A mine-warfare trials establishment needs an uncrewed mine-hunting submarine to try sonars and search methods without risking a crew. It runs a single vehicle from one ship with one crane, and it supplies the sensors itself.

The vehicle carries:
- a multibeam sonar head, 310 mm across, 280 mm high and 31 kg, that looks ahead and down
- two side-scan arrays, each 1,276 mm long, that look to the sides
- a Doppler log, 200 mm across and 200 mm deep, that looks at the seabed
- ten echosounders, 64 mm across, that look ahead and upward.

It must steer and dive under way, and stop in front of a find and stay there. At the surface it reports by satellite and radio. The crew charges it on deck without opening any pressure-tight joint. If the main supply or the control computer fails, it must come up by itself.

| Need | Target or limit |
|---|---|
| Vehicles a year | 1 |
| Stowage, all fittings on | 6.7 m long, 2.1 m wide, 2.3 m high at most |
| Mass in air at the hook | 4,200 kg at most |
| Working depth, sea water | 200 m |
| Speed | at least 4 knots |
| Holding still | depth and heading held with no way on |
| Main supply | 240 V DC nominal |
| Voltage left with the main switch off | 75 V at most |
| Stored energy | at least 50 kWh |
| Satellite antenna at the surface | base at least 500 mm above the hull's back |
| Lift | one point; shackle with 50 mm pin and 75 mm jaw; snatch of twice the weight, wire up to 15° to the side |
| Emergency ascent | at least 250 N of extra lift |

## Design

**What the brief fixes**

Sea water at 200 m presses with 1,025 × 9.81 × 200 = 2.01 MPa. I plan for 3,800 kg at the hook, under the 4,200 kg allowed, so a snatch is 2 × 3,800 × 9.81 = 75 kN. At 4 knots (2.06 m/s) the flow's pressure is 2.2 kPa. X runs aft from the nose, and heights count from the hull's axis.

**Decisions**

1. **Dry middle, flooded ends.** Only the middle is a pressure hull: 3.04 m between its end joints, with a dome at each end. Nose and tail flood, and hold sonars, tunnels and steering gear. Dry ends would enclose about 1.6 m³ more. Even after allowing for what already fills that space, about a tonne of ballast would be needed, which breaks the 4,200 kg limit. Tunnels would also pierce the pressure hull.

2. **Hull of 1,040 mm in 19.05 mm plate, 6061-T6.** Hoop stress is 2.01 × 520 / 19.05 = 55 MPa, and the alloy yields at about 110 MPa beside a weld. With bending I estimate 81 MPa at the worst weld, which a pressure test must confirm. In the same proportion, 15.88 mm plate would bear about 97 MPa there, too near yield. Between frames, at most 380 mm apart, elastic buckling needs about 27 MPa. Seams are welded through.

3. **Three sections joined by V-bands.** Bolted flanges would stand outside the hull, because bolts inside it can't be reached once it is shut. Depth presses the joints shut. The bands hold internal pressure, which a relief valve limits to 0.3 bar: 0.03 MPa × π × 483² = 22 kN. Each joint has two face O-rings of 7 mm cord in grooves 5.4 mm deep.

4. **Twenty lead-acid batteries, four racks of five.** 20 × 12 V × 250 Ah gives 240 V and 60 kWh. They weigh 1,500 kg, and lighter cells in this hull would need as much ballast in their place. Each rack has two batteries below and three above. Three below would put the rack's corner at √(396² + 350²) = 529 mm, outside the hull. Each rack has its own isolator, so 60 V nominal remains when all are open, and 72 V straight off charge.

5. **Four ducted main thrusters on pylons.** One stern propeller of equal disc area would be about 620 mm across and could neither turn nor pitch a stopped vehicle. Upper and lower pods lie 822 mm apart in height, so opposed thrust pitches it. Port against starboard turns it. One tunnel across the bow and two upright ones aft add side and vertical thrust.

6. **Oil-filled drives.** A plain lip seal can't hold 2 MPa. Compensators keep the oil just above sea pressure, and where a shaft meets the sea, the room between its two seals is vented to the water. The inner lip therefore bears at most 0.5 bar at any depth.

7. **Planes and rudder on 316 stocks.** Three equal servos drive all but the fixed middle planes by cranks and links with 60 mm arms. At 460 N per bow plane, nearly three times a rough 160 N at 4 knots, the 25 mm stock bears 460 × 310 / 1,534 = 93 MPa at its outer bush. The steel yields at 205 MPa.

8. **A steel drop weight for ascent.** It weighs 38 kg and displaces 4.8 litres, so letting go gives about 320 N. Blowing 32 litres of water at depth would take about 670 litres of free air, with bottle and valves. The weight's own pull opens its two hooks; a self-locking ram holds them shut. A release timer with its own cells runs the ram if the safety board stops pulsing.

9. **Lifting eye in 316, 50.8 mm thick, with a 60 mm hole.** The neck is 80 mm wide. With the wire 15° to the side it bears about 100 MPa nominal, and I estimate 150 MPa at the worst spot. Two saddles spread the pull, with gussets over a hull frame.

10. **Metal skins 4.76 mm thick.** A countersunk M6 head cuts 3.7 mm deep, so the next thinner plate, 3.04 mm, would be cut through. Spun and rolled halves need no laminating mould for one vehicle.

**Torque and force, axis by axis**

| Axis | Needed | Available |
|---|---|---|
| Main propellers | 35 N m at 1,200 rpm (4.4 kW) | 12 N m motor × 3 = 36 N m before losses; gearbox 115 N m |
| Tunnel propellers | up to 12 N m | 12 N m motor, direct |
| Stern planes, the worst servo | about 24 N m: four planes × 0.104 m² × 2.2 kPa × 26 mm | reducer 137 N m, peak held to 200 N m |
| Weight latch | about 400 N to hold | ram 1,500 N |

An ideal ducted propeller turns 4.4 kW into at most 1.8 kN of static thrust, which a pair of 7206 bearings takes either way. One motor type serves all seven thrusters. At a usual 95% gearbox efficiency the main propellers' 36 N m becomes 34, so they must be held to about 1,180 rpm.

The stern crank stands square to its link at 17° of plane angle, so at one end of travel it is 42° off. There the link carries 200 / (0.060 × cos 42°) = 4.5 kN. The servo's needle bearing then takes 11.7 kN and its 6206 takes 7.2 kN, against 8.7 and 5.4 kN with the crank square.

**How the pieces are made**

- Shell plates: laser-cut, rolled, bevelled inside, welded. Domes: spun.
- Joint rings: milled. Seal faces, spigots and lips are cut after welding, because weld heat would distort them.
- End frames, racks, saddles and pylons: laser-cut plate, welded. Barrels and spine covers are also bent or rolled.
- Nose and tail skins: spun, then routed. The router's reach sets the seam behind the nose.
- Pods, ducts, cans and shafts: turned. Bearing seats and seal lands are ground.
- Propellers: sand-cast bronze, with a slight draft on the hub.
- Planes, fins and rudders: milled ABS. Chin cheeks and small fairings: printed ASA.
- Servo links: bronze, so that they don't gall on stainless pins.
- Bought: motors, reducers, bearings, seals, batteries, power electronics, connectors, compensators and anodes.

**Cables and charging**

Wet cables enter through the two closure plates and through bosses on the middle section. Each main thruster's cable has a bight, so either plug can be pulled. The charging socket and two purge valves lie under a lid in the spine. Air sweeps the battery gas out during charging, and catalyst cartridges take it while the hull is shut.

**Assembly and service**

1. Weld the sections, closures and end frames; machine the joints; coat.
2. Load and screw down the racks, join the sections and closures, tighten the bands.
3. Build motors, pods and servos on the bench; fill and bleed the tunnel motors and servos.
4. Bolt on the nose and tail frames with their drives, sonars, foam and leads.
5. Close the skins; fit planes, fins and rudders.
6. Fit lifting eye, spine, mast, arrays, pods, braces and the pods' compensators; fill and bleed the pods; hang the weight last.

To reach a battery, the hull must be parted. Flank arrays, spine covers and compensators that cross a joint come off first.

**Check against the brief**

- Quantity: met; one-off methods throughout.
- Sensors: met; all are drawn at the brief's sizes.
- Charging: met; socket and purge valves open no pressure-tight joint.
- Steering, diving and surface reports: to be tested.
- Size: met; 6.02 m over the nose handles, 1.83 m over the plane tips, 2.06 m from lower fin to whips, within 6.7, 2.1 and 2.3 m.
- Mass: met once drained. To float, the ready vehicle must come in near 3.57 t, against 4.2 t. The 3,800 kg lifting allowance leaves 230 kg for water still in the ends; draining is to be tested. I estimate about 40 kg left for oil and wiring, which must be weighed before release. Trim is to be tested.
- Depth: to be tested; 55 MPa hoop, about 81 MPa at the worst weld.
- Speed: to be tested. With a drag coefficient of 0.4 on 0.85 m², drag is about 0.74 kN, against up to 7 kN ideal static thrust.
- Holding still: to be tested. The upright tunnels sit 2.25 m aft of the centre of gravity, so the main thrusters must balance them in pitch.
- Supply: met, 240 V. Voltage when off: met, 5 × 14.4 = 72 V against 75 V, if the deck charger stops at 288 V.
- Energy: met, 60 kWh nominal against 50; a fast discharge yields less.
- Antenna: met, 1,135 − 520 = 615 mm above the hull's back, against 500.
- Lift: to be tested. The shackle fits and I expect the eye to stay below yield. The clamp joints, which carry the ends' bending, need a lift test. I expect it to hang about 4° nose down.
- Ascent: lift met at about 320 N, against 250. One ram serves both hooks, so a seized ram defeats it; this stays open until a release independent of the ram is added. Surfacing by itself after a supply or computer failure can be tried only once the firmware exists.

Other weak spots:
- Machining the welded sections and nose frame needs a large boring mill.
- Thread locker, backed by the brace between the ducts, holds each pod's cone against propeller torque; it must be proved at the 85 N m peak.
- The foremost tail foam layers need a corner trimmed at the connector plate.
- Steel weights and motors are magnetic, and the brief sets no signature limit, so the buyer must be asked for one.
- The control boards still need firmware.

design.py (build123d, millimetres) builds the pieces and their assembly, and ends with product, the parts list, where each made piece names the folder of its shop programs. Its other words: bodies: what moves as one, the first standing still; joins: how the copies of a body hold; joints: a tree, each at 0 in the pose drawn; loops: pins that close a linkage; couples: gears, screws, belts and cables; followers: pushed along until they touch; cables: drawn only; order: each copy with the way it comes from, and how far; show: about six seconds of the product at work; stands: false if it is held, hung or bolted down; mounted: what a wall, door or bench holds; yearly: how many are made in a year; spec: the ratings, loads, sizes and flows of such a product; drives: what moves each axis; balances: it walks, flies, swims or balances. Part 1 of 6:

FILE: design.py
"""Redermor, an uncrewed mine-hunting submarine.

In the hull's coordinates X runs aft from the nose, Y to starboard, and heights count from the hull's axis.
WORLD lifts that axis over the floor and turns the tail to -y.
"""

from collections import defaultdict, namedtuple
from functools import cache
from math import acos, asin, atan2, cos, degrees, hypot, pi, radians, sin, sqrt, tan

from build123d import *


# ---------------------------------------------------------------- sizes

PORT, STARBOARD = SIDES = (-1, 1)
AXIS_Z = 730  # the lower fin's tip is the lowest point
T3, T5, T6, T10, T13, T16, T19 = 3.04, 4.76, 6.35, 9.53, 12.7, 15.88, 19.05  # stock plate
WELD_GAP = 0.1
EDGE_BREAK = 0.3  # on the cut edges that a hand meets

# Pressure hull, for 200 m of water
HULL_R = 520
JOINTS_X = (1640, 2400, 4300, 4680)
SHELL_T, BAND_ROOM, SHELL_BACK = T19, 19, 60  # each shell is butt-welded to the back of its ring, well behind the band
# Every seam is welded through: its groove is filled from inside, then the root is chipped out from outside, welded and dressed flush
ROOT_FACE, GROOVE_ANGLE = 4, 60
SHELL_SEAMS = (90, 210, 330)  # from starboard over the top
RING_L, RING_BORE_R, NECK_R = 38.1, 444, 504  # the length is the closure ring's
SHELL_SEAT_R = HULL_R - SHELL_T - WELD_GAP
LIP_R, LIP_T, LIP_FLANK, FLANK_FOOT_R = 513, 8, 20, 508.5
SOCKET_R, SPIGOT_L, SPIGOT_PLAY = 465, 12.7, 0.15
CLOSURE_BORE_R, CLOSURE_SPIGOT_L = 420, 35  # a deep section, which the step from dome to shell hardly twists
SEAL_BORES, SEAL_CORD, SEAL_GROOVE_W, SEAL_GROOVE_DEPTH, RING_DOWEL_R = (938, 966), 7, 9.8, 5.4, 498.5
BAND_W, BAND_IN_R, BAND_OUT_R, BAND_END = 34, 505, 521.5, 2.5
BAND_SPLITS = (90, 90, 74, 74)
LUG_FROM_R, LUG_TO_R, LUG_BOLT_R, GUSSET_END = 514, 546, 531, 15  # the gussets reach so many degrees from the split
FRAME_PITCH, FRAME_IN_R = 380, 447
FRAMES_X = ((1890, 2150), tuple(JOINTS_X[1] + FRAME_PITCH * k for k in range(1, 5)), (4490,))
DOME_R, DOME_CROWN_R, DOME_KNUCKLE_R, DOME_SKIRT, DOME_FLAT_R, DOME_HOLE_R, DOME_T = 438, 888, 78, 10, 130, 110, 25.4
DOME_CENTRE = sqrt((DOME_CROWN_R - DOME_KNUCKLE_R) ** 2 - (DOME_R - DOME_KNUCKLE_R) ** 2)
DOME_H = DOME_SKIRT + sqrt(DOME_CROWN_R**2 - DOME_FLAT_R**2) - DOME_CENTRE + DOME_T
SMALL_PORTS, LARGE_PORTS = ([(s * u, t * v) for s in SIDES for t in SIDES for u, v in quarter] for quarter in (((52, 24), (90, 24)), ((52, 72),)))
SERVICE_ANGLE, CHARGE_X, PURGE_X = 81, 3610, (3430, 3495)  # charging socket, and air in and out, under a lid in the spine
RIB_IN_R, RIB_BOLT_R, RIB_BOLTS = 470, 486, 8

# Battery racks and electronics
BATTERY = (520, 260, 225)
BATTERY_GAP, STRIP_T, STRIP_W, STRIP_L = 6, 9, 40, (500, 760)  # sponge strips fill the gaps, and take cases that are 2 over or under size
POST_X, POST_Y, POST_DROP, POST_BOLT_Z, POST_CAP = 235, 90, 35, 14, (30, 20, 28)  # L terminals under insulating caps; their bolts point aft
RAIL_Y, RAIL_W, RAIL_H, RAIL_TOP = 200, 40, 30, -350
RACKS_X = (2090, 2835, 3425, 4015)  # with the trim weights, they bring the centre of gravity under that of buoyancy
RAIL_SPANS, BEARERS_X, BEARER_ARCH_R = ((1790, 2395), (2545, 4320)), (2300, 2565, 4200), 90  # no rack's end lies over 80 beyond a frame or bearer
RAIL_LIP, CLAW_REACH, CLAW_PLAY, RACK_FOOT = (25, 12), 16, 0.5, (30, 60, 25)  # both ends of a rack have claws that slide under the rails' lips
RAIL_LIP_Y = RAIL_Y - RAIL_W / 2 - RAIL_LIP[0]
RACK_IN = BATTERY[0] + BATTERY_GAP
RACK_L, RACK_TONGUE = RACK_IN + 2 * T13, 34
TIER_H = T6 + BATTERY[2] + BATTERY_GAP
TIER_COUNTS = (2, 3)
TIER_W = [n * BATTERY[1] + 2 * BATTERY_GAP for n in TIER_COUNTS]
POST_Z = T6 + BATTERY[2] - POST_DROP + POST_BOLT_Z
DECK_TOP = 2 * TIER_H + T6
UNIT_X, UNIT_PITCH, UNIT_ROW, UNIT_EAR = 140, 180, 80, 4
BOARD_L, BOARD_W, BOARD_T, BOARD_HOLES, STANDOFF_H = 140, 90, 1.6, (130, 80), 10
TRIM_BLOCK, TRIM_Z = (20, 420, 100), -345
TRIM_ROD_L = 2 * TRIM_BLOCK[0] + 60

SKIN_T, SEAM = T5, 1.5
NOSE_L = 880  # nose and barrel meet here, since the router takes 1250 at most
TAIL_X, TAIL_L, TAIL_HOLE_R = JOINTS_X[3] + 20, 1240, 30
BARREL_X = (NOSE_L + 0.5, JOINTS_X[0] - BAND_ROOM)
NOSE_RIB_X, TAIL_RIB_X = JOINTS_X[0] - RING_L - T13, JOINTS_X[3] + RING_L + T13
FRAME_R = HULL_R - SKIN_T - 0.2
WEB_GAP = 25.4  # between the two keel plates, and between the two tail decks
WEB_MID, WEB_OUT = (WEB_GAP + T13) / 2, WEB_GAP / 2 + T13
MID_RIB_X, LONGERON_R, LONGERON = 874, 492, (20, 40)
NOSE_SCREWS = ((420, 1), (530, 1), (855, 1), (500, -1), (680, -1), (855, -1))  # x, top or bottom
BARREL_SCREWS = ((915, 1), (1100, 1), (1420, 1), (915, -1), (1228, -1), (1560, -1))
TAIL_SCREWS_X = (4790, 5130, 5290, 5450, 5600, 5850)
RIM_SCREW_ANGLE = 10  # from the horizontal; these screws hold the skins' rims to the end ribs
PANEL_SIDE, PANEL_SEAM = (5440, 368), (6.35, 1)  # the panel's seam behind the aft tunnels is a routed groove
VENT_D, VENTS = 10, ((5485, 300), (5340, 398))
HATCH_X, HATCH_ANGLE, HATCH_D, HATCH_T, HATCH_SCREW_R = 1200, 65, 290, 1.52, 130
FOAM_BLOCK, FOAM_BLOCK_AT, FOAM_SLAB, NOSE_SLABS = (300, 250, 240), (1040, 135), (260, 200, 140), ((1020, 195), (1280, 195))  # closed cells for 300 m
FOAM_LAYER, NOSE_FOAM_R, NOSE_FOAM_Z, TAIL_FOAM_R, TAIL_FOAM_X = 75, 470, 110, 464, (4910, 5210)
NOSE_FOAM_X = {1: (535, 610, 795), -1: range(570, 870, FOAM_LAYER)}  # above and below; a hand reaches the transponder's plug through the gap
FOAM_BAR, NOSE_BAR_AT, SPINE_BAR_Y = (430, 80, 120), (245, -370), 92  # with oil and wiring, all this leaves it half a percent lighter than the sea

# Sonars and fittings
SOUNDER_ROWS = ((48, 0, (-122, 0, 122), 200), (146, 9, (-183, -61, 61, 183), 170), (240, 18, (-116, 0, 116), 140))  # height, tilt, places, rod
SOUNDER_FAN, SOUNDER_D, SOUNDER_L, SOUNDER_PROUD, SOUNDER_FACE_D, SOUNDER_FACE_L, SOUNDER_THREAD_L = 10, 90, 85, 24, 64, 36, 32
SOUNDER_SUNK, SOUNDER_ROD_BORE, BEZEL_D, BEZEL_BORE, BEZEL_L = 4, 9, 70, 56, 12
CARRIER_X, CARRIER_T, CARRIER_R, CARRIER_SCREWS_Z = 200, 38.1, 300, (105, 265)
SONAR_AT, SONAR_TILT, SONAR_D, SONAR_H, SONAR_SCREWS = (175, 0, -75), 15, 310, 280, (80, 130)
PROJECTOR, PROJECTOR_BRACKET, PROJECTOR_SCREWS_Z, SONAR_FOOT_SCREW = (30, 40, 240), (50, 66, 65), (-132, 8, 22), (-135, 42)
SONAR_ANODE, SONAR_ANODE_ANGLE, SONAR_ANODE_Z = (44, 22, 6), 50, -108
CHIN_TOP, CHIN_R, CHIN_FRONT, CHIN_BACK = -177, 430, 100, 388  # the cheeks end short, to fit the printer
WINDOW_DEPTH = CHIN_BACK + 0.2
HANDLE_Y, HANDLE_Z, HANDLE_D, HANDLE_BEND, HANDLE_X = 58, (-88, -14), 10, 22, (-35, 30)  # the tightest bend that the rod bears
HANDLE_FOOT_D = 30
TOW_EYE_X, TRANSPONDER_X, KEY_PLUG_X, WHIP_BASE_X, SPINE_SCREW_X, MAST_CABLE_X = 300, 710, 985, 1220, 1470, 1545
TRANSPONDER_D, TRANSPONDER_SUNK, SEAT_BLOCK = 250, 22, (40, WEB_GAP, 30)
BEACON_X, MODEM_X = 4830, 5170
LOG_D, LOG_H, LOG_FLANGE_D, LOG_TOP, LOG_SCREWS = 200, 200, 250, -310, 160  # Doppler log
JUNCTION_AT, JUNCTION_D, JUNCTION_L, JUNCTION_SCREW_R = (400, 130), 158, 100, 89  # for the echosounders' cables
ARRAY_X, ARRAY_ANGLE, ARRAY_W, ARRAY_H, ARRAY_WALL = (1940, 3220), -7, 100, 50, 5
ARRAY_NOSE_X, ARRAY_TAIL_X, ARRAY_CABLE = 1545, 3480, (1570, 30)
ARRAY_BOSSES_X = ((1790, 1860), (2100, 3060), (3280, 3380))
ANODE_X, ANODE_ANGLE, BOSS_D, BOSS_H, CONNECTOR_BOSS_D, BOSS_PILOT = 3800, -5, 30, T19, 40, (25, 6)
NOSE_ANODE, TAIL_ANODE = (480, -200), (5485, 95)  # on the frames in the flooded ends

# Spine, mast and lifting eye
SPINE_W, SPINE_TOP, SPINE_LOW_TOP, SPINE_HEM, SPINE_BEND, SPINE_SCREW_Z = 290, 650, 575, 503, 30, 528
SPINE_NOSE_X, SPINE_NOSE_RISE, SPINE_NOSE_WALL = (1370, 1691), 240, 4
MAST_X, MAST_D, MAST_WALL, MAST_TOP, MAST_FLANGE_D, MAST_SCREWS = 1745, 60, 4, 1075, 130, (84, 60)
COVERS = (((1693, 1850), (MAST_X - MAST_SCREWS[0] / 2, MAST_X + MAST_SCREWS[0] / 2)),  # ends, ribs
          ((1853, 2458), (1900, 2360)),  # the shop bends 1250 at most
          ((2461, 3700), (2520, 3690)),
          ((3703, 4150), (3760, 4140)))
KNOB_X, KNOB_D, KNOB_H, MAST_BAND_Z, MAST_BAND = 2800, 20, 50, 850, (12, 2)  # a ball stud for the recovery line, and a band round the mast
LID_AT, LID_SIZE, LID_OPENING, LID_SCREWS = (3520, 61), (290, 100), (240, 80), 266
CAP_D, CAP_H, MAST_HEAD_H, ARM_ANGLE, ARM_L, ARM_W, ARM_T = 145, 135, 80, 196, 330, 40, T16
LIFT_X, LIFT_EYE_Z, LIFT_EYE_D, LIFT_EYE_OUT, LIFT_NECK_W = 3140, 790, 60, 130, 80
LIFT_T, LIFT_FOOT_W, LIFT_BOLT_Z, LIFT_BOLT_PITCH, SADDLE_L, SADDLE_H, SADDLE_GUSSET_Y = 50.8, 200, 575, 130, 820, 110, 130
SADDLE_Y = LIFT_T / 2 + 0.1 + T19  # its outer face
SADDLE_Z = sqrt(HULL_R**2 - (SADDLE_Y - T19) ** 2)

# Thrusters
POD_R, POD_ANGLES, POD_D, POD_BORE, POD_THREAD = 715, (48, -24), 140, 119, 128  # the oil passes round the gearbox
POD_X = (3170, 3300, 3640, 4000, 4085)  # tip, three joints, the shoulder that the spider sits on
POD_PLUG_X, POD_HOSE_X, POD_LEAD_X = 3255, 3885, 3340  # the filler, the oil hose, and where the motor's lead enters the hull
POD_CAP_D, POD_CAP_H, POD_CAP_FLAT, POD_CAP_BORE, POD_CAP_SCREW_R = 98, 20, (37, 2.5), 50, 36  # the tip is a cap, pushed in last so that no lead is twisted
OIL_GROOVE_W, OIL_GROOVE_DEPTH, POD_ANODE = 12.7, 2, (100, 50, 15)
DUCT_D, DUCT_X, BRACE_X, BRACE_D = 350, (4010, 4260), 4192, 16
PYLON_X, PYLON_ROOT, PYLON_TIP, PAD_L, PAD_W, PAD_BOLTS = 3820, 220, 170, 320, 70, (280, 40)  # in the tube's middle, so that its weld ends 65 from either thread
TUBE_X, TUBE_D, TUBE_R, TUBE_ANGLES, TUBE_CAP_L = (4280, 4850), 50, 556, (55, -31), 20
THROAT_D, SMALL_THROAT_D, TIP_GAP, SPIDER_ARMS, SPIDER_HUB_D = 316, 224, 3, 5, 96
BOW_TUNNEL_X, BOW_TUNNEL_Z, BOW_HUB_Y = 1075, -85, -260
AFT_TUNNEL_X, AFT_TUNNEL_Y, AFT_HUB_Z = 5330, 205, 30
BOW_CABLE_Y, AFT_CABLE_Z = 52, 248  # where the motors' cables leave the tunnels
BLADES, BLADE_PITCH, HUB_D, HUB_Z = 4, 0.85, 70, (36, 86)  # pitch over diameter
NOSE_THREAD, NOSE_TOP, NUT_H = 70, 32, 12  # every drive has the same nose, for a KM14 ring nut
SHAFT_D, SEAL_D, SEAL_OUT, SEAL_W, JOURNAL_D = 25, 28, 40, 7, 30
BIG_BEARING, SMALL_BEARING, NEEDLE_BEARING = (JOURNAL_D, 62, 16), (17, 35, 10), (JOURNAL_D, 47, 17)  # 6206 or 7206, 6003, and NA4906
SHIM = (50, 62, 1)  # DIN 988; ground at assembly, so that the 7206 pair is 0.02 tight
KEY, WAVE_KEY = (8, 7, 32), (5, 5, 16)  # DIN 6885 A
KEY_Z, WAVE_KEY_Z, GEAR_KEY_Z = 56, -81, -70
CAN_D, CAN_L, CAN_BORE, CAN_PILOT, CAN_SCREW_Z = 112, 162, 102, 13, 8
BELL_L, BELL_BOSS_D, BELL_PLUG_R, BELL_LEAD_R, BELL_SCREW_Z = 10, 70, 34, 41, 9 - CAN_L
THRUSTER_MOTOR, THRUSTER_STACK_Z = (100, 75, 40, 80), -114  # outside, air gap, bore, stack
MOTOR_BEARINGS_Z, PROP_BEARINGS_Z = (-22, -140), (-22, -46)
GEAR_D, GEAR_Z, GEAR_RATIO, GEAR_BOLT_R, ADAPTER_L = 115, (-150, -50), 3, 48, 34

# Planes, fins and servos
STOCK_D, BUSH_D, ARM, LINK_W = 25, 36, 60, 24
STOCK_FIT, STOCK_SOCKET, STOCK_LEAD_IN = STOCK_D + 0.03, 25.4, 1.5  # reamed in metal, drilled in plastic
QUILL_D, QUILL_REACH, QUILL_BUSH_D = 35, 300, 46  # the tubes that carry the stern stocks out to the skin
DRIVE_PIN_D, DRIVE_PIN_L = 10, 60  # along the chord, screwed through the stock
CHORD, PLANE_T, PLANE_NOSE, PLANE_SPAN, PLANE_SOCKET, EDGE_T = 190, 36, 50, 385, 180, 3
BOW_PLANE_X, BOW_ROOT_Y, MID_PLANE_X, MID_ROOT_Y, MID_BOLT_Y = 535, 512, 4950, 522, 420
STERN_PLANE_X, STERN_PLANE_Z, STERN_ROOT_Y, STERN_SPAN, STERN_ROOT_SLANT, STERN_SET = 5640, 100, 346, 545, 25, 17
PIN_Y = 120  # from the root to the drive pin
FIN_TOP, FIN_TRAIL_X, FIN_CHORDS, FIN_SLENDER, FIN_CORNER = AXIS_Z, 5945, ((100, 687), (AXIS_Z, 590)), 0.1, 45
FIN_SPARS = ((5480, 560), (5730, 450))  # x, reach
RUDDER_X, RUDDER_TOP, RUDDER_NOSE_R, RUDDER_REACH, RUDDER_PINS_Z, RUDDER_FOOT = 5790, 589, 17, 640, (475, 550), 140
SWING = 25
BOW_CHEEK_Y, STERN_CHEEK_Y = 375, 165  # the bow stock runs in four bushes: two close to the skin, two in the keel plates
SERVO_D, SERVO_THREAD, SERVO_JOINT_Z, SERVO_BACK_Z, SERVO_DOWEL_R, SERVO_PLUG_R = 125, 116, -138, -184, 54, 30
SERVO_MOTOR, SERVO_STACK_Z, SERVO_RATIO = (85, 64, 51, 23), -141, 100
SERVO_BEARINGS_Z, ROTOR_BEARINGS_Z = (-4, -38), (-104, -175)
WAVE_D, WAVE_W, WAVE_PITCH_D, WAVE_BOLT_R, WAVE_BOSS_D, WAVE_BOSS_BOLT_R, WAVE_BOSS_T = 110, 14, 81.3, 50, 52, 20, 6.8
WAVE_OUT_Z, WAVE_SEAT_Z, WAVE_HUB_Z, WEB_Z = -48, -71.8, -92, -104
CRANK_Z, CRANK_SQUARE = HUB_Z[0], 22

# Drop weight and its latch; latch sizes count from the weight's top
WEIGHT_X, WEIGHT_TOP, WEIGHT_D, WEIGHT_TOP_D, WEIGHT_H, CHUTE_D, CHUTE_WALL, CHUTE_L = 1330, -270, 164, 154, 242, 180, 5, 180
GUIDE_D, GUIDE_BORE, GUIDE_L, GUIDE_LAND = 174, 165, 20, 5  # the tapered weight can touch only this plastic ring, and draws away from it as it falls
TIMER_AT, TIMER_D, TIMER_L, TIMER_STEM = (1253, -205), 70, 150, 12
STUD_NECK_D, STUD_HEAD_D, STUD_NECK_H, STUD_TOP = 12, 24, 22, 32
HOOK_PIVOT, HOOK_PIN, LATCH_LINK, LATCH_STROKE = (32, 70), (11, 70), 30, 6
RAM_SEAT, RAM_D, RAM_L = 165, 50, 150

# ---------------------------------------------------------------- places

DOWN = (0, 0, -1)
BASE = (Align.CENTER, Align.CENTER, Align.MIN)
HULL, WORLD = Location(), Pos(0, 0, AXIS_Z) * Rot(0, 0, -90)
FLIP = Rot(180, 0, 0)


def frame(at, z=(0, 0, 1), x=None):
    return Plane(origin=at, z_dir=z, x_dir=x).location


def place(at, z=(0, 0, 1), x=(1, 0, 0)):
    """A frame whose X points aft, unless that is given."""
    return frame(at, z, x)


def spot(at, x=0, y=0, z=0):
    return (at * Pos(x, y, z)).position


def way(at, x=0, y=0, z=1):
    return spot(at, x, y, z) - at.position


def outward(angle, side=STARBOARD):
    return Vector(0, side * cos(radians(angle)), sin(radians(angle)))


def on_hull(x, angle, side=STARBOARD, r=HULL_R):
    return place(Vector(x, 0, 0) + outward(angle, side) * r, outward(angle, side))


def across(x):
    """For a plate across the hull that lies aft of x: its X points to starboard, its Y up."""
    return place((x, 0, 0), (1, 0, 0), (0, 1, 0))


def upright(x, y, z=0):
    """For a plate along the hull that lies to port of y: its X points aft, its Y up."""
    return place((x, y, z), (0, -1, 0))


def circle_of(r, count, first=0):
    return [(r * cos(radians(first + 360 * k / count)), r * sin(radians(first + 360 * k / count))) for k in range(count)]


def corners_of(length, width):
    return [(i * length / 2, j * width / 2) for i in SIDES for j in SIDES]


def skin_r(x):
    """The skin's outer radius."""
    return HULL_R * sqrt(1 - (max(NOSE_L - x, 0) / NOSE_L) ** 2 - (max(x - TAIL_X, 0) / TAIL_L) ** 2)


def skin_normal(x, y, z):
    return Vector(min(x - NOSE_L, 0) / NOSE_L**2 + max(x - TAIL_X, 0) / TAIL_L**2, y / HULL_R**2, z / HULL_R**2).normalized()


def on_back(x, sunk=0):
    """On the top of the skin and square to it."""
    n = skin_normal(x, 0, skin_r(x))
    return frame(Vector(x, 0, skin_r(x)) - n * sunk, n, (n.Z, 0, -n.X))


def meridian(tail, inset=0, count=32):
    """Points (x, r) on the nose or the tail from its tip to its rim, inset from the outer face."""
    x0, a = (TAIL_X, TAIL_L) if tail else (NOSE_L, -NOSE_L)
    points = []
    for t in (pi / 2 * k / count for k in range(count + 1)):
        n = hypot(cos(t) / a, sin(t) / HULL_R)
        points.append((x0 + (a - inset / a / n) * cos(t), (HULL_R - inset / HULL_R / n) * sin(t)))
    return points


def through_nose(start, along, inset=0):
    """Where a line that points forward leaves the nose."""
    scaled = lambda v: Vector(v.X / (NOSE_L - inset), v.Y / (HULL_R - inset), v.Z / (HULL_R - inset))
    p, d = scaled(start - Vector(NOSE_L, 0, 0)), scaled(along)
    return start + along * ((sqrt(p.dot(d) ** 2 - d.dot(d) * (p.dot(p) - 1)) - p.dot(d)) / d.dot(d))


# ---------------------------------------------------------------- features that many pieces share

PITCH = {3: 0.5, 4: 0.7, 5: 0.8, 6: 1, 8: 1.25, 10: 1.5, 12: 1.75, 16: 2, 20: 2.5}
CLEAR = {3: 3.4, 4: 4.5, 5: 5.5, 6: 6.6, 8: 9, 10: 11, 12: 13.5, 16: 17.5, 20: 22}
PLUG_THREAD, LARGE_THREAD, PLUG_PITCH = 12, 20, 1.5  # M12 x 1.5 and M20 x 1.5, of all connectors and plugs
SPOT_FACE = (22, 1)  # a flat for their seals, where the wall is round
OIL_WAY_D, OIL_WAY_R = 5, 39
CABLE_HOLE_D, MOTOR_HOLE_D = 24, 34  # for split grommets; they pass a small and a large plug
HEAVY, MOTOR, POWER, SIGNAL, THIN = 16, 14, 8, 5, 3  # cables: the heavy one has 70 mm2, a motor's 3 x 6 mm2 and the Hall wires
SINK_DROP = 0.3  # countersunk heads lie so far under the face

# A drilled hole. pitch: it is tapped; blind: the tap drill runs on; sink: a countersink's diameter; counter: a counterbore's diameter and depth
Bore = namedtuple("Bore", "at along d depth pitch blind sink counter reamed", defaults=(0, False, 0, None, False))


def hole(at, d, depth, along=DOWN, **more):
    return Bore(Vector(at), Vector(along).normalized(), d, depth, **more)


def tapped(at, d, depth, along=DOWN, blind=True, **more):
    return hole(at, d, depth, along, pitch=PITCH[d], blind=blind, **more)


def sunk(at, d, depth, along=DOWN):
    return hole(at, CLEAR[d], depth, along, sink=2.24 * d)  # ISO 10642


def plug_hole(at, depth, along=DOWN, d=PLUG_THREAD, **more):
    return hole(at, d, depth, along, pitch=PLUG_PITCH, **more)


def oil_port(r, z, sunk_by):
    """For a screw plug, in the -X side of a round housing."""
    return plug_hole((-r, 0, z), sunk_by + 14.5, (1, 0, 0), counter=(SPOT_FACE[0], sunk_by), blind=True)


def oil_way(port, z):
    """Along the housing, from a shoulder at z into the foot of a port."""
    return hole((-OIL_WAY_R, 0, z), OIL_WAY_D, port.at.Z - z, (0, 0, 1))


def drilled_on(port, bore):
    """From a port on into the housing's bore."""
    return hole(port.at, OIL_WAY_D, -port.at.X - bore / 2 + 1, port.along)


def radial(kind, size, depth, d, z, count, first=0):
    """A ring of holes that point at the axis of a round face."""
    return [kind((u * d / 2, v * d / 2, z), size, depth, (-u, -v, 0)) for u, v in circle_of(1, count, first)]


def drill_depth(h):
    return h.depth + 3 * h.pitch * h.blind


def mouth(h):
    """The place of the screw that goes into a hole."""
    return frame(h.at + h.along * (h.counter[1] if h.counter else SINK_DROP if h.sink else 0), -h.along)


def seen_from(at, h):
    """A hole's mouth and direction in the coordinates of a piece that stands at that place."""
    local = at.inverse() * frame(h.at, h.along)
    return local.position, way(local)


def drill(holes, lead=3):
    for h in holes:
        wide = h.counter[0] if h.counter else h.sink or h.d
        outline = [(0, lead), (wide / 2, lead)]
        if h.counter:
            outline += [(wide / 2, -h.counter[1]), (h.d / 2, -h.counter[1])]
        elif h.sink:
            outline += [(wide / 2, -SINK_DROP), (h.d / 2, (h.d - wide) / 2 - SINK_DROP)]
        outline += [(h.d / 2, -h.depth)]
        if h.blind:
            outline += [((h.d - h.pitch) / 2, -h.depth), ((h.d - h.pitch) / 2, -drill_depth(h))]
        with BuildSketch(Plane(frame(h.at, -h.along) * Rot(90, 0, 0)), mode=Mode.PRIVATE) as half:
            Polygon(*(outline + [(0, -drill_depth(h))])[::-1], align=None)
        revolve(half.sketch, Axis(h.at, h.along), mode=Mode.SUBTRACT)


# A turned piece is two lists of runs along Z, outside and inside, from its low end on.
# A run has the diameter d as far as "to"; with "end" it is a cone, with "radius" too an arc, with "pitch" a thread.
Run = namedtuple("Run", "d to end radius pitch", defaults=(None, 0, 0))
Turned = namedtuple("Turned", "start outside inside grooves holes", defaults=((), (), ()))
FINE, SPIGOT, PILOT, SEAL_BORE_L, CORD, GROOVE_W, GROOVE_DEPTH = 2, 28, 12, 16, 3, 4, 2.3  # threaded joints of the housings, each with an O-ring
LEAD_IN, LEAD_IN_L = 2.2, 3  # a bore that an O-ring enters opens so much wider over this length, at 20 degrees; the ring is 1.4 larger than the bore


def ogive(d, tip, length):
    """Two arcs that round an end over that length; a negative length for the high end."""
    a, b = abs(length), d / 2
    c = hypot(a, b)
    small, large = (c * c - (a - b) * c) / (2 * a), (c * c + (a - b) * c) / (2 * b)
    d1, z1 = 2 * small * a / c, tip + small * (1 - b / c) * a / length
    return [Run(0, z1, d1, small), Run(d1, tip + length, d, large)] if length > 0 else [Run(d, z1, d1, large), Run(d1, tip, 0, small)]


def broken_ends(start, runs, inside=False):
    """Runs that begin and end in a cone or an arc, with a chamfer at each end face."""
    (first, *middle, last), step = runs, 2 * EDGE_BREAK * (1 if inside else -1)
    return [Run(first.d + step, start + EDGE_BREAK, first.d), first, *middle, last._replace(to=last.to - EDGE_BREAK), Run(last.end, last.to, last.end + step)]


def spigot(thread, shoulder, high):
    """Runs of a sealed male thread at the high or the low end."""
    pilot = thread + 1.9
    return ([Run(pilot, shoulder + PILOT), Run(thread, shoulder + SPIGOT, pitch=FINE)] if high
            else [Run(thread, shoulder - PILOT, pitch=FINE), Run(pilot, shoulder)])


def seal_bore(d, face, length, high=False):
    """Runs of an O-ring's bore, with the lead-in at its mouth."""
    return [Run(d, face - LEAD_IN_L), Run(d, face, d + LEAD_IN)] if high else [Run(d + LEAD_IN, face + LEAD_IN_L, d), Run(d, face + length)]


def socket(thread, face, high):
    """Runs of the female thread for a spigot, 34 long with its run-out."""
    core = thread - 2.2
    return ([Run(core, face - 30), Run(thread, face - SEAL_BORE_L, pitch=FINE), *seal_bore(thread + 2, face, SEAL_BORE_L, high)] if high
            else [*seal_bore(thread + 2, face, SEAL_BORE_L), Run(thread, face + 30, pitch=FINE), Run(core, face + 34)])


def seal_groove(thread, shoulder, high):
    middle = shoulder + (PILOT if high else -PILOT) / 2
    return thread + 2 - 2 * GROOVE_DEPTH, middle - GROOVE_W / 2, middle + GROOVE_W / 2  # root diameter, from, to


def profile(start, runs, inside=False, edge=0.5):
    """Corners (r, z, radius of the arc that leads there) of a list of runs, with its sharp edges broken."""
    points, z = [], start
    for run in (Run(*r) for r in runs):
        points += [(run.d / 2, z, 0), ((run.d if run.end is None else run.end) / 2, run.to, run.radius)]
        z = run.to
    points = [p for k, p in enumerate(points) if not k or p[:2] != points[k - 1][:2]]
    metal = 1e3 if inside else 0
    chain, broken = [(metal, start, 0), *points, (metal, z, 0)], []
    for before, (r, z, radius), after in zip(chain, chain[1:], chain[2:]):
        flat, round_ = (before, after) if before[1] == z else (after, before)
        if r and flat[1] == z and round_[0] == r and (flat[0] - r) * (1 if inside else -1) > edge + 0.4:
            pair = [(r + (edge if inside else -edge), z, 0), (r, z + (edge if round_[1] > z else -edge), 0)]
            broken += pair if flat is before else pair[::-1]
        else:
            broken.append((r, z, radius))
    return broken


def half_section(piece):
    outer = profile(piece.start, piece.outside)
    inner = profile(piece.start, piece.inside or [Run(0, outer[-1][1])], inside=True)
    with BuildSketch(Plane.XZ) as half:
        with BuildLine():
            for points in (outer, inner, [inner[0], outer[0]], [inner[-1], outer[-1][:2] + (0,)]):
                for a, b in zip(points, points[1:]):
                    if b[2]:
                        RadiusArc(a[:2], b[:2], -b[2])
                    elif a[:2] != b[:2]:
                        Line(a[:2], b[:2])
        make_face()
        for root, low, high in piece.grooves:
            with Locations((root / 2, low)):
                Rectangle(root, high - low, align=Align.MIN, mode=Mode.SUBTRACT)
    return half.sketch


def turned(piece):
    with BuildPart() as part:
        revolve(half_section(piece), Axis.Z)
        drill(piece.holes)
    return part.part


def revolved(*outline):
    """A round piece from corners (r, z)."""
    with BuildPart() as part:
        with BuildSketch(Plane.XZ):
            Polygon(*outline, align=None)
        revolve(axis=Axis.Z)
    return part.part


def plate(outline, thickness, holes=()):
    with BuildPart() as part:
        extrude(outline, thickness, dir=(0, 0, 1))
        drill(holes)
    return part.part


def rounded(length, width, corner=3, at=(0, 0)):
    with BuildSketch() as outline:
        with Locations(at):
            RectangleRounded(length, width, corner)
    return outline.sketch


def disc(d, bore=0):
    with BuildSketch() as outline:
        Circle(d / 2)
        if bore:
            Circle(bore / 2, mode=Mode.SUBTRACT)
    return outline.sketch


def block(size, holes=()):
    with BuildPart() as part:
        Box(*size, align=BASE)
        drill(holes)
    return part.part


def bar(d, start, end, holes=(), bore=0):
    with BuildPart() as part:
        with Locations((0, 0, start)):
            Cylinder(d / 2, end - start, align=BASE)
            if bore:
                Cylinder(bore / 2, end - start, align=BASE, mode=Mode.SUBTRACT)
        drill(holes)
    return part.part


def key_floor(d, key):
    return d / 2 - (key[1] + 1) // 2


def key_slot(d, key, z):
    """Sinks a key's slot into a shaft along Z, on its +X side."""
    with BuildSketch(Plane.YZ.offset(key_floor(d, key)), mode=Mode.PRIVATE) as slot:
        with Locations((0, z)):
            SlotOverall(key[2] + 0.1, key[0], rotation=90)
    extrude(slot.sketch, d, mode=Mode.SUBTRACT)


def keyway_top(d, key):
    return key_floor(d, key) + key[1] + 0.3


def keyed_bore(d, key, start, end):
    with Locations((0, 0, start)):
        Cylinder(d / 2, end - start, align=BASE, mode=Mode.SUBTRACT)
        Box(keyway_top(d, key), key[0], end - start, align=(Align.MIN, Align.CENTER, Align.MIN), mode=Mode.SUBTRACT)


# ---------------------------------------------------------------- pressure hull

LIP_ROOT = LIP_T + (LIP_R - FLANK_FOOT_R) * tan(radians(LIP_FLANK))
RING_LIP = [(LIP_R, 0), (LIP_R, LIP_T), (FLANK_FOOT_R, LIP_ROOT), (NECK_R, LIP_ROOT), (NECK_R, BAND_ROOM)]  # lip, seal face, grooves and spigot are cut after welding
RING_COLLAR = [(HULL_R, BAND_ROOM), (HULL_R, SHELL_BACK)]
RIB_BOLT_AT = circle_of(RIB_BOLT_R, RIB_BOLTS, 22.5)
SOCKET_RING_HOLES = [hole((0, RING_DOWEL_R, 0), 6, 10, (0, 0, 1), reamed=True)]
SPIGOT_RING_HOLES = [hole((0, RING_DOWEL_R, 0), 6.2, 11, (0, 0, 1))]
CLOSURE_RING_HOLES = SPIGOT_RING_HOLES + [tapped((x, y, RING_L), 10, 22) for x, y in RIB_BOLT_AT]


def joint_ring(rest, holes):
    with BuildPart() as ring:
        add(revolved(*RING_LIP, *rest))
        drill(holes, lead=0.5)
    return ring.part


@cache
def make_socket_ring():
    grooves = [(bore / 2 + u, z) for bore in SEAL_BORES for u, z in ((0, 0), (0, SEAL_GROOVE_DEPTH), (SEAL_GROOVE_W, SEAL_GROOVE_DEPTH), (SEAL_GROOVE_W, 0))]
    return joint_ring([*RING_COLLAR, (SOCKET_R, SHELL_BACK), (SOCKET_R, 1), (SOCKET_R + 1, 0), *grooves], SOCKET_RING_HOLES)


def spigot_side(length, bore_r, reach):
    r = SOCKET_R - SPIGOT_PLAY
    return [(bore_r, length), (bore_r, -reach), (r - 1, -reach), (r, 1 - reach), (r, 0)]


@cache
def make_spigot_ring():
    return joint_ring(RING_COLLAR + spigot_side(SHELL_BACK, RING_BORE_R, SPIGOT_L), SPIGOT_RING_HOLES)


@cache
def make_closure_ring():
    return joint_ring([(SHELL_SEAT_R, BAND_ROOM), (SHELL_SEAT_R, RING_L), *spigot_side(RING_L, CLOSURE_BORE_R, CLOSURE_SPIGOT_L)], CLOSURE_RING_HOLES)


def dome_face(grow):
    """Crown's start, crown's end, knuckle's end (r, z) of the dome's inside, or of a face so much further out."""
    crown, knuckle, lean = DOME_CROWN_R + grow, DOME_KNUCKLE_R + grow, asin((DOME_R - DOME_KNUCKLE_R) / (DOME_CROWN_R - DOME_KNUCKLE_R))
    flat, centre = DOME_H - DOME_T + grow, DOME_SKIRT - DOME_CENTRE
    return (sqrt(crown**2 - (flat - centre) ** 2), flat), (crown * sin(lean), centre + crown * cos(lean)), (DOME_R + grow, DOME_SKIRT), crown, knuckle


@cache
def make_dome():
    with BuildPart() as dome:
        with BuildSketch(Plane.XZ):
            with BuildLine():
                for grow in (0, DOME_T):
                    a, b, c, crown, knuckle = dome_face(grow)
                    Line((DOME_HOLE_R, a[1]), a)
                    RadiusArc(a, b, crown)
                    RadiusArc(b, c, knuckle)
                    Line(c, (c[0], 0))
                Line((DOME_R, 0), (DOME_R + DOME_T, 0))
                Line((DOME_HOLE_R, DOME_H - DOME_T), (DOME_HOLE_R, DOME_H))
            make_face()
        revolve(axis=Axis.Z)
    return dome.part


def dome_room(rib_x, ahead):
    """What a web of an end frame leaves free for the dome and its connector plate."""
    with BuildSketch() as room:
        steps = ((-5, RIB_IN_R), (35, RIB_IN_R), (100, 410), (165, 260), (180, DOME_FLAT_R + 15), (DOME_H + T19 - T13 + 8, DOME_FLAT_R + 5))
        Polygon(*[(rib_x + ahead * u, r) for u, r in steps], *[(rib_x + ahead * u, -r) for u, r in steps[::-1]], align=None)
    return room.sketch


PLATE_HOLES = [plug_hole((u, v, T19), T19, d=d) for ports, d in ((SMALL_PORTS, PLUG_THREAD), (LARGE_PORTS, LARGE_THREAD)) for u, v in ports]


@cache
def make_connector_plate():
    return plate(disc(2 * DOME_FLAT_R), T19, PLATE_HOLES)


def shell_length(section):
    return JOINTS_X[section + 1] - JOINTS_X[section] - 2 * SHELL_BACK


def shell_ports(side):
    """The ways (x, angle) through a side plate of the middle section: the thrusters' cables, and to starboard the service ports."""
    return [(POD_LEAD_X, angle) for angle in POD_ANGLES] + [(x, SERVICE_ANGLE) for x in (CHARGE_X, *PURGE_X) if side == STARBOARD]


def shell_holes(side):
    return [hole(on_hull(x - JOINTS_X[1] - SHELL_BACK, a, side).position, BOSS_PILOT[0], SHELL_T + 1, -outward(a, side)) for x, a in shell_ports(side)]


def rolled(length, outer, thickness, start, sweep):
    """A plate rolled about X, from the angle start on."""
    with BuildPart() as shell:
        with BuildSketch(Plane.XY.rotated((start, 0, 0))):
            with Locations((0, outer)):
                Rectangle(length, thickness, align=(Align.MIN, Align.MAX))
        revolve(axis=Axis.X, revolution_arc=sweep)
    return shell.part


ROOT_R = HULL_R - ROOT_FACE


def shell(section, start=SHELL_SEAMS[1], holes=()):
    """Each end has the whole groove's bevel, against a ring's flat back, and each long edge half of it."""
    length = shell_length(section)
    run = lambda angle: SHELL_T * tan(radians(angle))
    with BuildPart() as third:
        add(rolled(length, HULL_R, SHELL_T, start, 120))
        for x, s in ((0, 1), (length, -1)):
            with BuildSketch(Plane.XY.rotated((start - 10, 0, 0))):
                Polygon(*[(x, ROOT_R), (x, ROOT_R - SHELL_T), (x + s * run(GROOVE_ANGLE), ROOT_R - SHELL_T)][::s], align=None)
            revolve(axis=Axis.X, mode=Mode.SUBTRACT)
        for angle, s in ((start, 1), (start + 120, -1)):
            with BuildSketch(Plane(origin=(0, 0, 0), x_dir=outward(angle), z_dir=(1, 0, 0))):
                Polygon(*[(ROOT_R, 0), (ROOT_R - SHELL_T, s * run(GROOVE_ANGLE / 2)), (ROOT_R - SHELL_T, -s)][::s], align=None)
            extrude(amount=length, mode=Mode.SUBTRACT)
        drill(holes)
    return third.part


@cache
def make_fore_shell():
    return shell(0)


@cache
def make_keel_shell():
    return shell(1)


@cache
def make_port_shell():
    return shell(1, SHELL_SEAMS[0], shell_holes(PORT))


@cache
def make_starboard_shell():
    return shell(1, SHELL_SEAMS[2], shell_holes(STARBOARD))


@cache
def make_aft_shell():
    return shell(2)


TRIM_BOLTS_Y = (-130, 130)
TRIM_BOLT_Z = -425


@cache
def make_hull_frame():
    with BuildSketch() as outline:
        Circle(FRAME_IN_R)
        with Locations((0, RAIL_TOP - RAIL_H)):  # the rails lie on this flat
            Rectangle(2 * HULL_R, HULL_R, align=(Align.CENTER, Align.MAX), mode=Mode.SUBTRACT)
    with BuildSketch() as ring:
        Circle(SHELL_SEAT_R)
        add(outline.sketch, mode=Mode.SUBTRACT)
        with Locations(*[(y, TRIM_BOLT_Z) for y in TRIM_BOLTS_Y]):
            Circle(CLEAR[16] / 2, mode=Mode.SUBTRACT)
        with Locations((0, 25 - SHELL_SEAT_R)):  # lets water run to the leak probe
            Circle(10, mode=Mode.SUBTRACT)
    return plate(ring.sketch, T19)


@cache
def make_rail_bearer():
    with BuildSketch() as outline:
        Circle(SHELL_SEAT_R)
        with Locations((0, RAIL_TOP - RAIL_H)):
            Rectangle(2 * (RAIL_Y + RAIL_W), HULL_R, align=(Align.CENTER, Align.MAX), mode=Mode.INTERSECT)
        with Locations((0, -SHELL_SEAT_R)):  # for bilge water and the leak probe's lead
            Circle(BEARER_ARCH_R, mode=Mode.SUBTRACT)
    return plate(outline.sketch, T13)


def band_section():
    """Corners (x, r) of the V-band."""
    flank = lambda r: LIP_T + 0.05 + (LIP_R - r) * tan(radians(LIP_FLANK))
    half = [(BAND_W / 2, BAND_OUT_R), (BAND_W / 2, BAND_IN_R), (flank(BAND_IN_R), BAND_IN_R), (flank(LUG_FROM_R), LUG_FROM_R)]
    return half + [(-x, r) for x, r in half[::-1]]


@cache
def make_band():
    with BuildPart() as band:
        with BuildSketch(Plane.XY.rotated((BAND_END, 0, 0))):
            Polygon(*band_section()[::-1], align=None)
        revolve(axis=Axis.X, revolution_arc=180 - 2 * BAND_END)
    return band.part


LUG_BACK = LUG_FROM_R * tan(radians(BAND_END))  # from the split to the band's end
LUG_HOLES, TAPPED_LUG_HOLES = [hole((0, 0, T19), CLEAR[12], T19)], [tapped((0, 0, T19), 12, T19, blind=False)]


def lug(holes):
    return plate(rounded(BAND_W, LUG_TO_R - LUG_FROM_R, 2, (0, (LUG_TO_R + LUG_FROM_R) / 2 - LUG_BOLT_R)), T19, holes)


@cache
def make_band_lug():
    return lug(LUG_HOLES)


@cache
def make_tapped_lug():
    return lug(TAPPED_LUG_HOLES)


@cache
def make_lug_gusset():
    """Leads the screw's pull into the band; X runs along the split."""
    tip = lambda r: circle_of(r, 1, GUSSET_END)[0]
    with BuildSketch() as outline:
        Polygon((LUG_FROM_R, LUG_BACK), (LUG_TO_R - 2, LUG_BACK), tip(BAND_OUT_R + 6), tip(LUG_FROM_R), align=None)
        Circle(BAND_OUT_R, mode=Mode.SUBTRACT)
    return plate(outline.sketch, T6)


CLAMP_OUT = TUBE_D / 2 + 8
CLAMP_HOLES = [tapped((0, CLAMP_OUT, T19 / 2), 6, 9, (0, -1, 0), blind=False)]


@cache
def make_tube_clamp():
    with BuildSketch() as outline:
        Circle(CLAMP_OUT)
        Rectangle(36, TUBE_R - BAND_OUT_R, align=(Align.CENTER, Align.MAX))
        Circle(TUBE_D / 2 + 0.2, mode=Mode.SUBTRACT)
    return plate(outline.sketch, T19, CLAMP_HOLES)


PAD_HOLES = [tapped((x, y, T19), 12, T19, blind=False) for x, y in corners_of(*PAD_BOLTS)]
BOSS_HOLES = [tapped((0, 0, BOSS_H), 8, BOSS_H, blind=False)]
CONNECTOR_BOSS = Turned(-BOSS_PILOT[1], [(BOSS_PILOT[0] - 0.06, 0), (CONNECTOR_BOSS_D, BOSS_H)], holes=[plug_hole((0, 0, BOSS_H), BOSS_H + BOSS_PILOT[1], d=LARGE_THREAD)])


@cache
def make_thruster_pad():
    return plate(rounded(PAD_L, PAD_W, 12), T19, PAD_HOLES)


@cache
def make_hull_boss():
    return bar(BOSS_D, 0, BOSS_H, BOSS_HOLES)


@cache
def make_connector_boss():
    return turned(CONNECTOR_BOSS)


@cache
def make_saddle():
    with BuildSketch() as outline:
        Polygon((-SADDLE_L / 2, 0), (SADDLE_L / 2, 0), (SADDLE_L / 2, 25), (LIFT_FOOT_W / 2, SADDLE_H), (-LIFT_FOOT_W / 2, SADDLE_H), (-SADDLE_L / 2, 25), align=None)
        with Locations(*[(s * LIFT_BOLT_PITCH / 2, LIFT_BOLT_Z - SADDLE_Z) for s in SIDES]):
            Circle(CLEAR[20] / 2, mode=Mode.SUBTRACT)
    return plate(outline.sketch, T19)


@cache
def make_saddle_gusset():
    """Stands over a frame, and leads a pull to the side into it."""
    top = SADDLE_Z + SADDLE_H
    with BuildSketch() as outline:
        Polygon((SADDLE_Y, FRAME_IN_R), (SADDLE_GUSSET_Y, FRAME_IN_R), (SADDLE_GUSSET_Y, HULL_R + 10), (SADDLE_Y + 15, top), (SADDLE_Y, top), align=None)
        Circle(HULL_R, mode=Mode.SUBTRACT)
        with Locations((SADDLE_Y, HULL_R)):  # clears the saddle's weld
            Circle(15, mode=Mode.SUBTRACT)
    return plate(outline.sketch, T19)


LIFT_NECK = LIFT_EYE_Z - LIFT_BOLT_Z
LIFT_HOLES = [hole((s * LIFT_BOLT_PITCH / 2, 0, LIFT_T), CLEAR[20], LIFT_T) for s in SIDES]


def eye_outline():
    side = [(LIFT_FOOT_W / 2, HULL_R + 15 - LIFT_BOLT_Z), (LIFT_FOOT_W / 2, 35), (LIFT_NECK_W / 2, 85), (LIFT_NECK_W / 2, LIFT_NECK)]
    with BuildSketch() as outline:
        Polygon(*side, *[(-x, y) for x, y in side[::-1]], align=None)
        with Locations((0, LIFT_NECK)):
            Circle(LIFT_EYE_OUT / 2)
        fillet(outline.vertices().filter_by(lambda v: v.Y < LIFT_NECK), 30)
    return outline.sketch


@cache
def make_lifting_eye():
    """A snatch of 2 g gives 101 MPa beside the hole, and 150 in the neck with the wire 15 degrees to the side; the steel yields at 205."""
    return plate(eye_outline(), LIFT_T, [*LIFT_HOLES, hole((0, LIFT_NECK, LIFT_T), LIFT_EYE_D, LIFT_T)])


# ---------------------------------------------------------------- racks

RACK_BOLT_X = RACK_L / 2 + RACK_TONGUE / 2


def rail_holes(section):
    start, end = RAIL_SPANS[section]
    return [tapped((x + RACK_BOLT_X - (start + end) / 2, 0, RAIL_H), 10, RAIL_H, blind=False) for x in RACKS_X if start < x < end]


def rail_size(section):
    return RAIL_SPANS[section][1] - RAIL_SPANS[section][0], RAIL_W, RAIL_H


@cache
def make_short_rail():
    return block(rail_size(0), rail_holes(0))


@cache
def make_long_rail():
    return block(rail_size(1), rail_holes(1))


def lip_size(section):
    return rail_size(section)[0], *RAIL_LIP


@cache
def make_short_rail_lip():
    return block(lip_size(0))


@cache
def make_long_rail_lip():
    return block(lip_size(1))

RACK_FOOT_HOLES = [hole(((RACK_TONGUE - RACK_FOOT[0]) / 2, 0, RACK_FOOT[2]), CLEAR[10], RACK_FOOT[2])]
CLAW_W = 2 * (RAIL_LIP_Y + CLAW_REACH)


@cache
def make_rack_foot():
    return block(RACK_FOOT, RACK_FOOT_HOLES)


@cache
def make_rack_floor():
    with BuildSketch() as outline:
        add(rounded(RACK_L + RACK_TONGUE, TIER_W[0], 3, (RACK_TONGUE / 2, 0)))
        with Locations(*[(RACK_BOLT_X, s * RAIL_Y) for s in SIDES]):
            Circle(CLEAR[10] / 2, mode=Mode.SUBTRACT)
        with GridLocations(RACK_L - T13, 0, 2, 1):  # the ends' claws reach through these
            Rectangle(T13 + 0.6, CLAW_W + 1, mode=Mode.SUBTRACT)
    return plate(outline.sketch, T6)


KEEPERS = [(s, w / 2, (tier + 0.5) * TIER_H) for tier, w in enumerate(TIER_W) for s in SIDES]  # side, half width, height
RACK_END_HOLES = [tapped((s * half, z, T13 / 2), 6, 16, (-s, 0, 0)) for s, half, z in KEEPERS]


@cache
def make_rack_end():
    with BuildSketch() as outline:
        with Locations((0, T6)):
            Rectangle(TIER_W[0], TIER_H, align=(Align.CENTER, Align.MIN))
        with Locations((0, TIER_H)):
            Rectangle(TIER_W[1], TIER_H + T6, align=(Align.CENTER, Align.MIN))
        with Locations((0, 2 - RAIL_H)):  # a knock of 2 g lifts a claw with 1.8 kN, which bends it with 40 MPa
            Rectangle(2 * (RAIL_LIP_Y - 1), RAIL_H + T6, align=(Align.CENTER, Align.MIN))
            Rectangle(CLAW_W, RAIL_H - 2 - RAIL_LIP[1] - CLAW_PLAY, align=(Align.CENTER, Align.MIN))
        for tier, w in enumerate(TIER_W):  # a socket spanner reaches the terminals' bolts through these
            with Locations((0, tier * TIER_H + POST_Z - 6)):
                SlotOverall(w - 44, 44, mode=Mode.SUBTRACT)
    return plate(outline.sketch, T13, RACK_END_HOLES)


@cache
def make_rack_shelf():
    return plate(rounded(RACK_IN, TIER_W[1]), T6)


UNIT_HOLES_X = [s * UNIT_X + t * UNIT_PITCH / 2 for s in SIDES for t in SIDES]
RACK_DECK_HOLES = ([tapped((x, row * UNIT_ROW, T6), 6, T6, blind=False) for x in UNIT_HOLES_X for row in range(-4, 5)]
                   + [tapped((UNIT_X + x, y, T6), 3, T6, blind=False) for x, y in corners_of(*BOARD_HOLES)])


@cache
def make_rack_deck():
    return plate(rounded(RACK_IN, TIER_W[1]), T6, RACK_DECK_HOLES)


@cache
def make_keeper():
    with BuildSketch() as outline:
        RectangleRounded(RACK_L + 12, 40, 3)
        with GridLocations(RACK_L - T13, 0, 2, 1):
            Circle(CLEAR[6] / 2, mode=Mode.SUBTRACT)
    return plate(outline.sketch, T6)


TRIM_HOLES = [hole((TRIM_BLOCK[0] / 2, y, TRIM_BLOCK[2] - (TRIM_Z - TRIM_BOLT_Z)), CLEAR[16], TRIM_BLOCK[0], (-1, 0, 0)) for y in TRIM_BOLTS_Y]


@cache
def make_trim_weight():
    return block(TRIM_BLOCK, TRIM_HOLES)


@cache
def make_board():
    with BuildSketch() as outline:
        Rectangle(BOARD_L, BOARD_W)
        with GridLocations(*BOARD_HOLES, 2, 2):
            Circle(1.6, mode=Mode.SUBTRACT)
    return plate(outline.sketch, BOARD_T)


@cache
def make_safety_board():
    return make_board()


@cache
def make_ping_board():
    return make_board()


# ---------------------------------------------------------------- spine, mast and flank arrays

SPINE_IN = SPINE_W / 2 - T3
MAST_SCREW_AT = corners_of(*MAST_SCREWS)
MAST_CABLE_D = 36  # in the cover; it passes the plug at the mast's foot
LID_HOLES = [tapped((LID_AT[0] + s * LID_SCREWS / 2, LID_AT[1], SPINE_TOP), 4, T3, blind=False) for s in SIDES]
KNOB_HOLE = tapped((KNOB_X, 0, SPINE_TOP), 5, T3, blind=False)


def rib_holes(top):
    side = [tapped((s * SPINE_IN, SPINE_SCREW_Z, T13 / 2), 6, 14, (-s, 0, 0)) for s in SIDES]
    return side + [tapped((s * MAST_SCREWS[1] / 2, top - T3, T13 / 2), 6, 16, (0, -1, 0)) for s in SIDES if top == SPINE_TOP]


def spine_rib(top):
    with BuildSketch() as outline:
        with Locations((0, top - T3)):
            RectangleRounded(2 * SPINE_IN, 300, SPINE_BEND + 1, align=(Align.CENTER, Align.MAX))
        Circle(HULL_R, mode=Mode.SUBTRACT)
        if top == SPINE_TOP:
            with Locations((0, 580)):  # for the mast's cable
                SlotOverall(160, 50, mode=Mode.SUBTRACT)
    return plate(outline.sketch, T13, rib_holes(top))


@cache
def make_spine_rib():
    return spine_rib(SPINE_TOP)


@cache
def make_low_rib():
    return spine_rib(SPINE_LOW_TOP)


def cover_top(k):
    return SPINE_LOW_TOP if k == len(COVERS) - 1 else SPINE_TOP


def cover_openings(k):
    """What is cut out of a cover's top."""
    with BuildSketch() as openings:
        if k == 0:
            with Locations((MAST_X, 0)):
                Circle(MAST_CABLE_D / 2)
                with Locations(*MAST_SCREW_AT):
                    Circle(CLEAR[6] / 2)
        if k == 2:
            with Locations((LIFT_X, 0)):
                RectangleRounded(LIFT_EYE_OUT + 60, 60, 20)
            with Locations(LID_AT):
                RectangleRounded(*LID_OPENING, 15)
    return openings.sketch if k in (0, 2) else None


def cover(k):
    (start, end), ribs = COVERS[k]
    with BuildPart() as part:
        with BuildSketch(Plane.YZ.offset(start)):
            for inset, mode in ((0, Mode.ADD), (T3, Mode.SUBTRACT)):
                with Locations((0, cover_top(k) - inset)):
                    RectangleRounded(SPINE_W - 2 * inset, 400, SPINE_BEND + T3 - inset, align=(Align.CENTER, Align.MAX), mode=mode)
            Rectangle(2 * SPINE_W, 2 * SPINE_HEM, mode=Mode.SUBTRACT)
        extrude(amount=end - start)
        chamfer((part.faces().filter_by(Plane.YZ) + part.faces().group_by(Axis.Z)[0]).edges(), EDGE_BREAK)
        if cover_openings(k):
            extrude(cover_openings(k), SPINE_TOP + 1, mode=Mode.SUBTRACT)
        drill([hole((x, SPINE_W / 2, SPINE_SCREW_Z), CLEAR[6], SPINE_W + 1, (0, -1, 0)) for x in ribs] + [*LID_HOLES, KNOB_HOLE] * (k == 2))
    return part.part


@cache
def make_mast_cover():
    return cover(0)


@cache
def make_fore_cover():
    return cover(1)


@cache
def make_lift_cover():
    return cover(2)


@cache
def make_aft_cover():
    return cover(3)


@cache
def make_service_lid():
    with BuildSketch() as outline:
        RectangleRounded(*LID_SIZE, 20)
        with GridLocations(LID_SCREWS, 0, 2, 1):
            Circle(CLEAR[4] / 2, mode=Mode.SUBTRACT)
    return plate(outline.sketch, HATCH_T)


SPINE_SCREW_SEAT = 570
WASHER_T, WASHER_BORE = 1.6, 17  # washers lie under the screws that bear on plastic; the counterbore for one of M8


def spine_nose_body(inset):
    start, end = SPINE_NOSE_X
    low, top = SPINE_HEM - 60, SPINE_TOP - inset
    with BuildPart() as body:
        with BuildSketch(Plane.XZ):
            with BuildLine():
                EllipticalCenterArc((start + SPINE_NOSE_RISE, low), SPINE_NOSE_RISE + 14 - inset, top - low, start_angle=90, arc_size=90)
                Polyline((start + SPINE_NOSE_RISE, top), (end + inset, top), (end + inset, low), (start - 14 + inset, low))
            make_face()
        extrude(amount=SPINE_W / 2 - inset, both=True)
        fillet(body.edges().filter_by(lambda e: abs(e.center().Y) > 1 and e.center().Z > low + 1 and e.center().X < end), SPINE_BEND + T3 - inset)
    return body.part
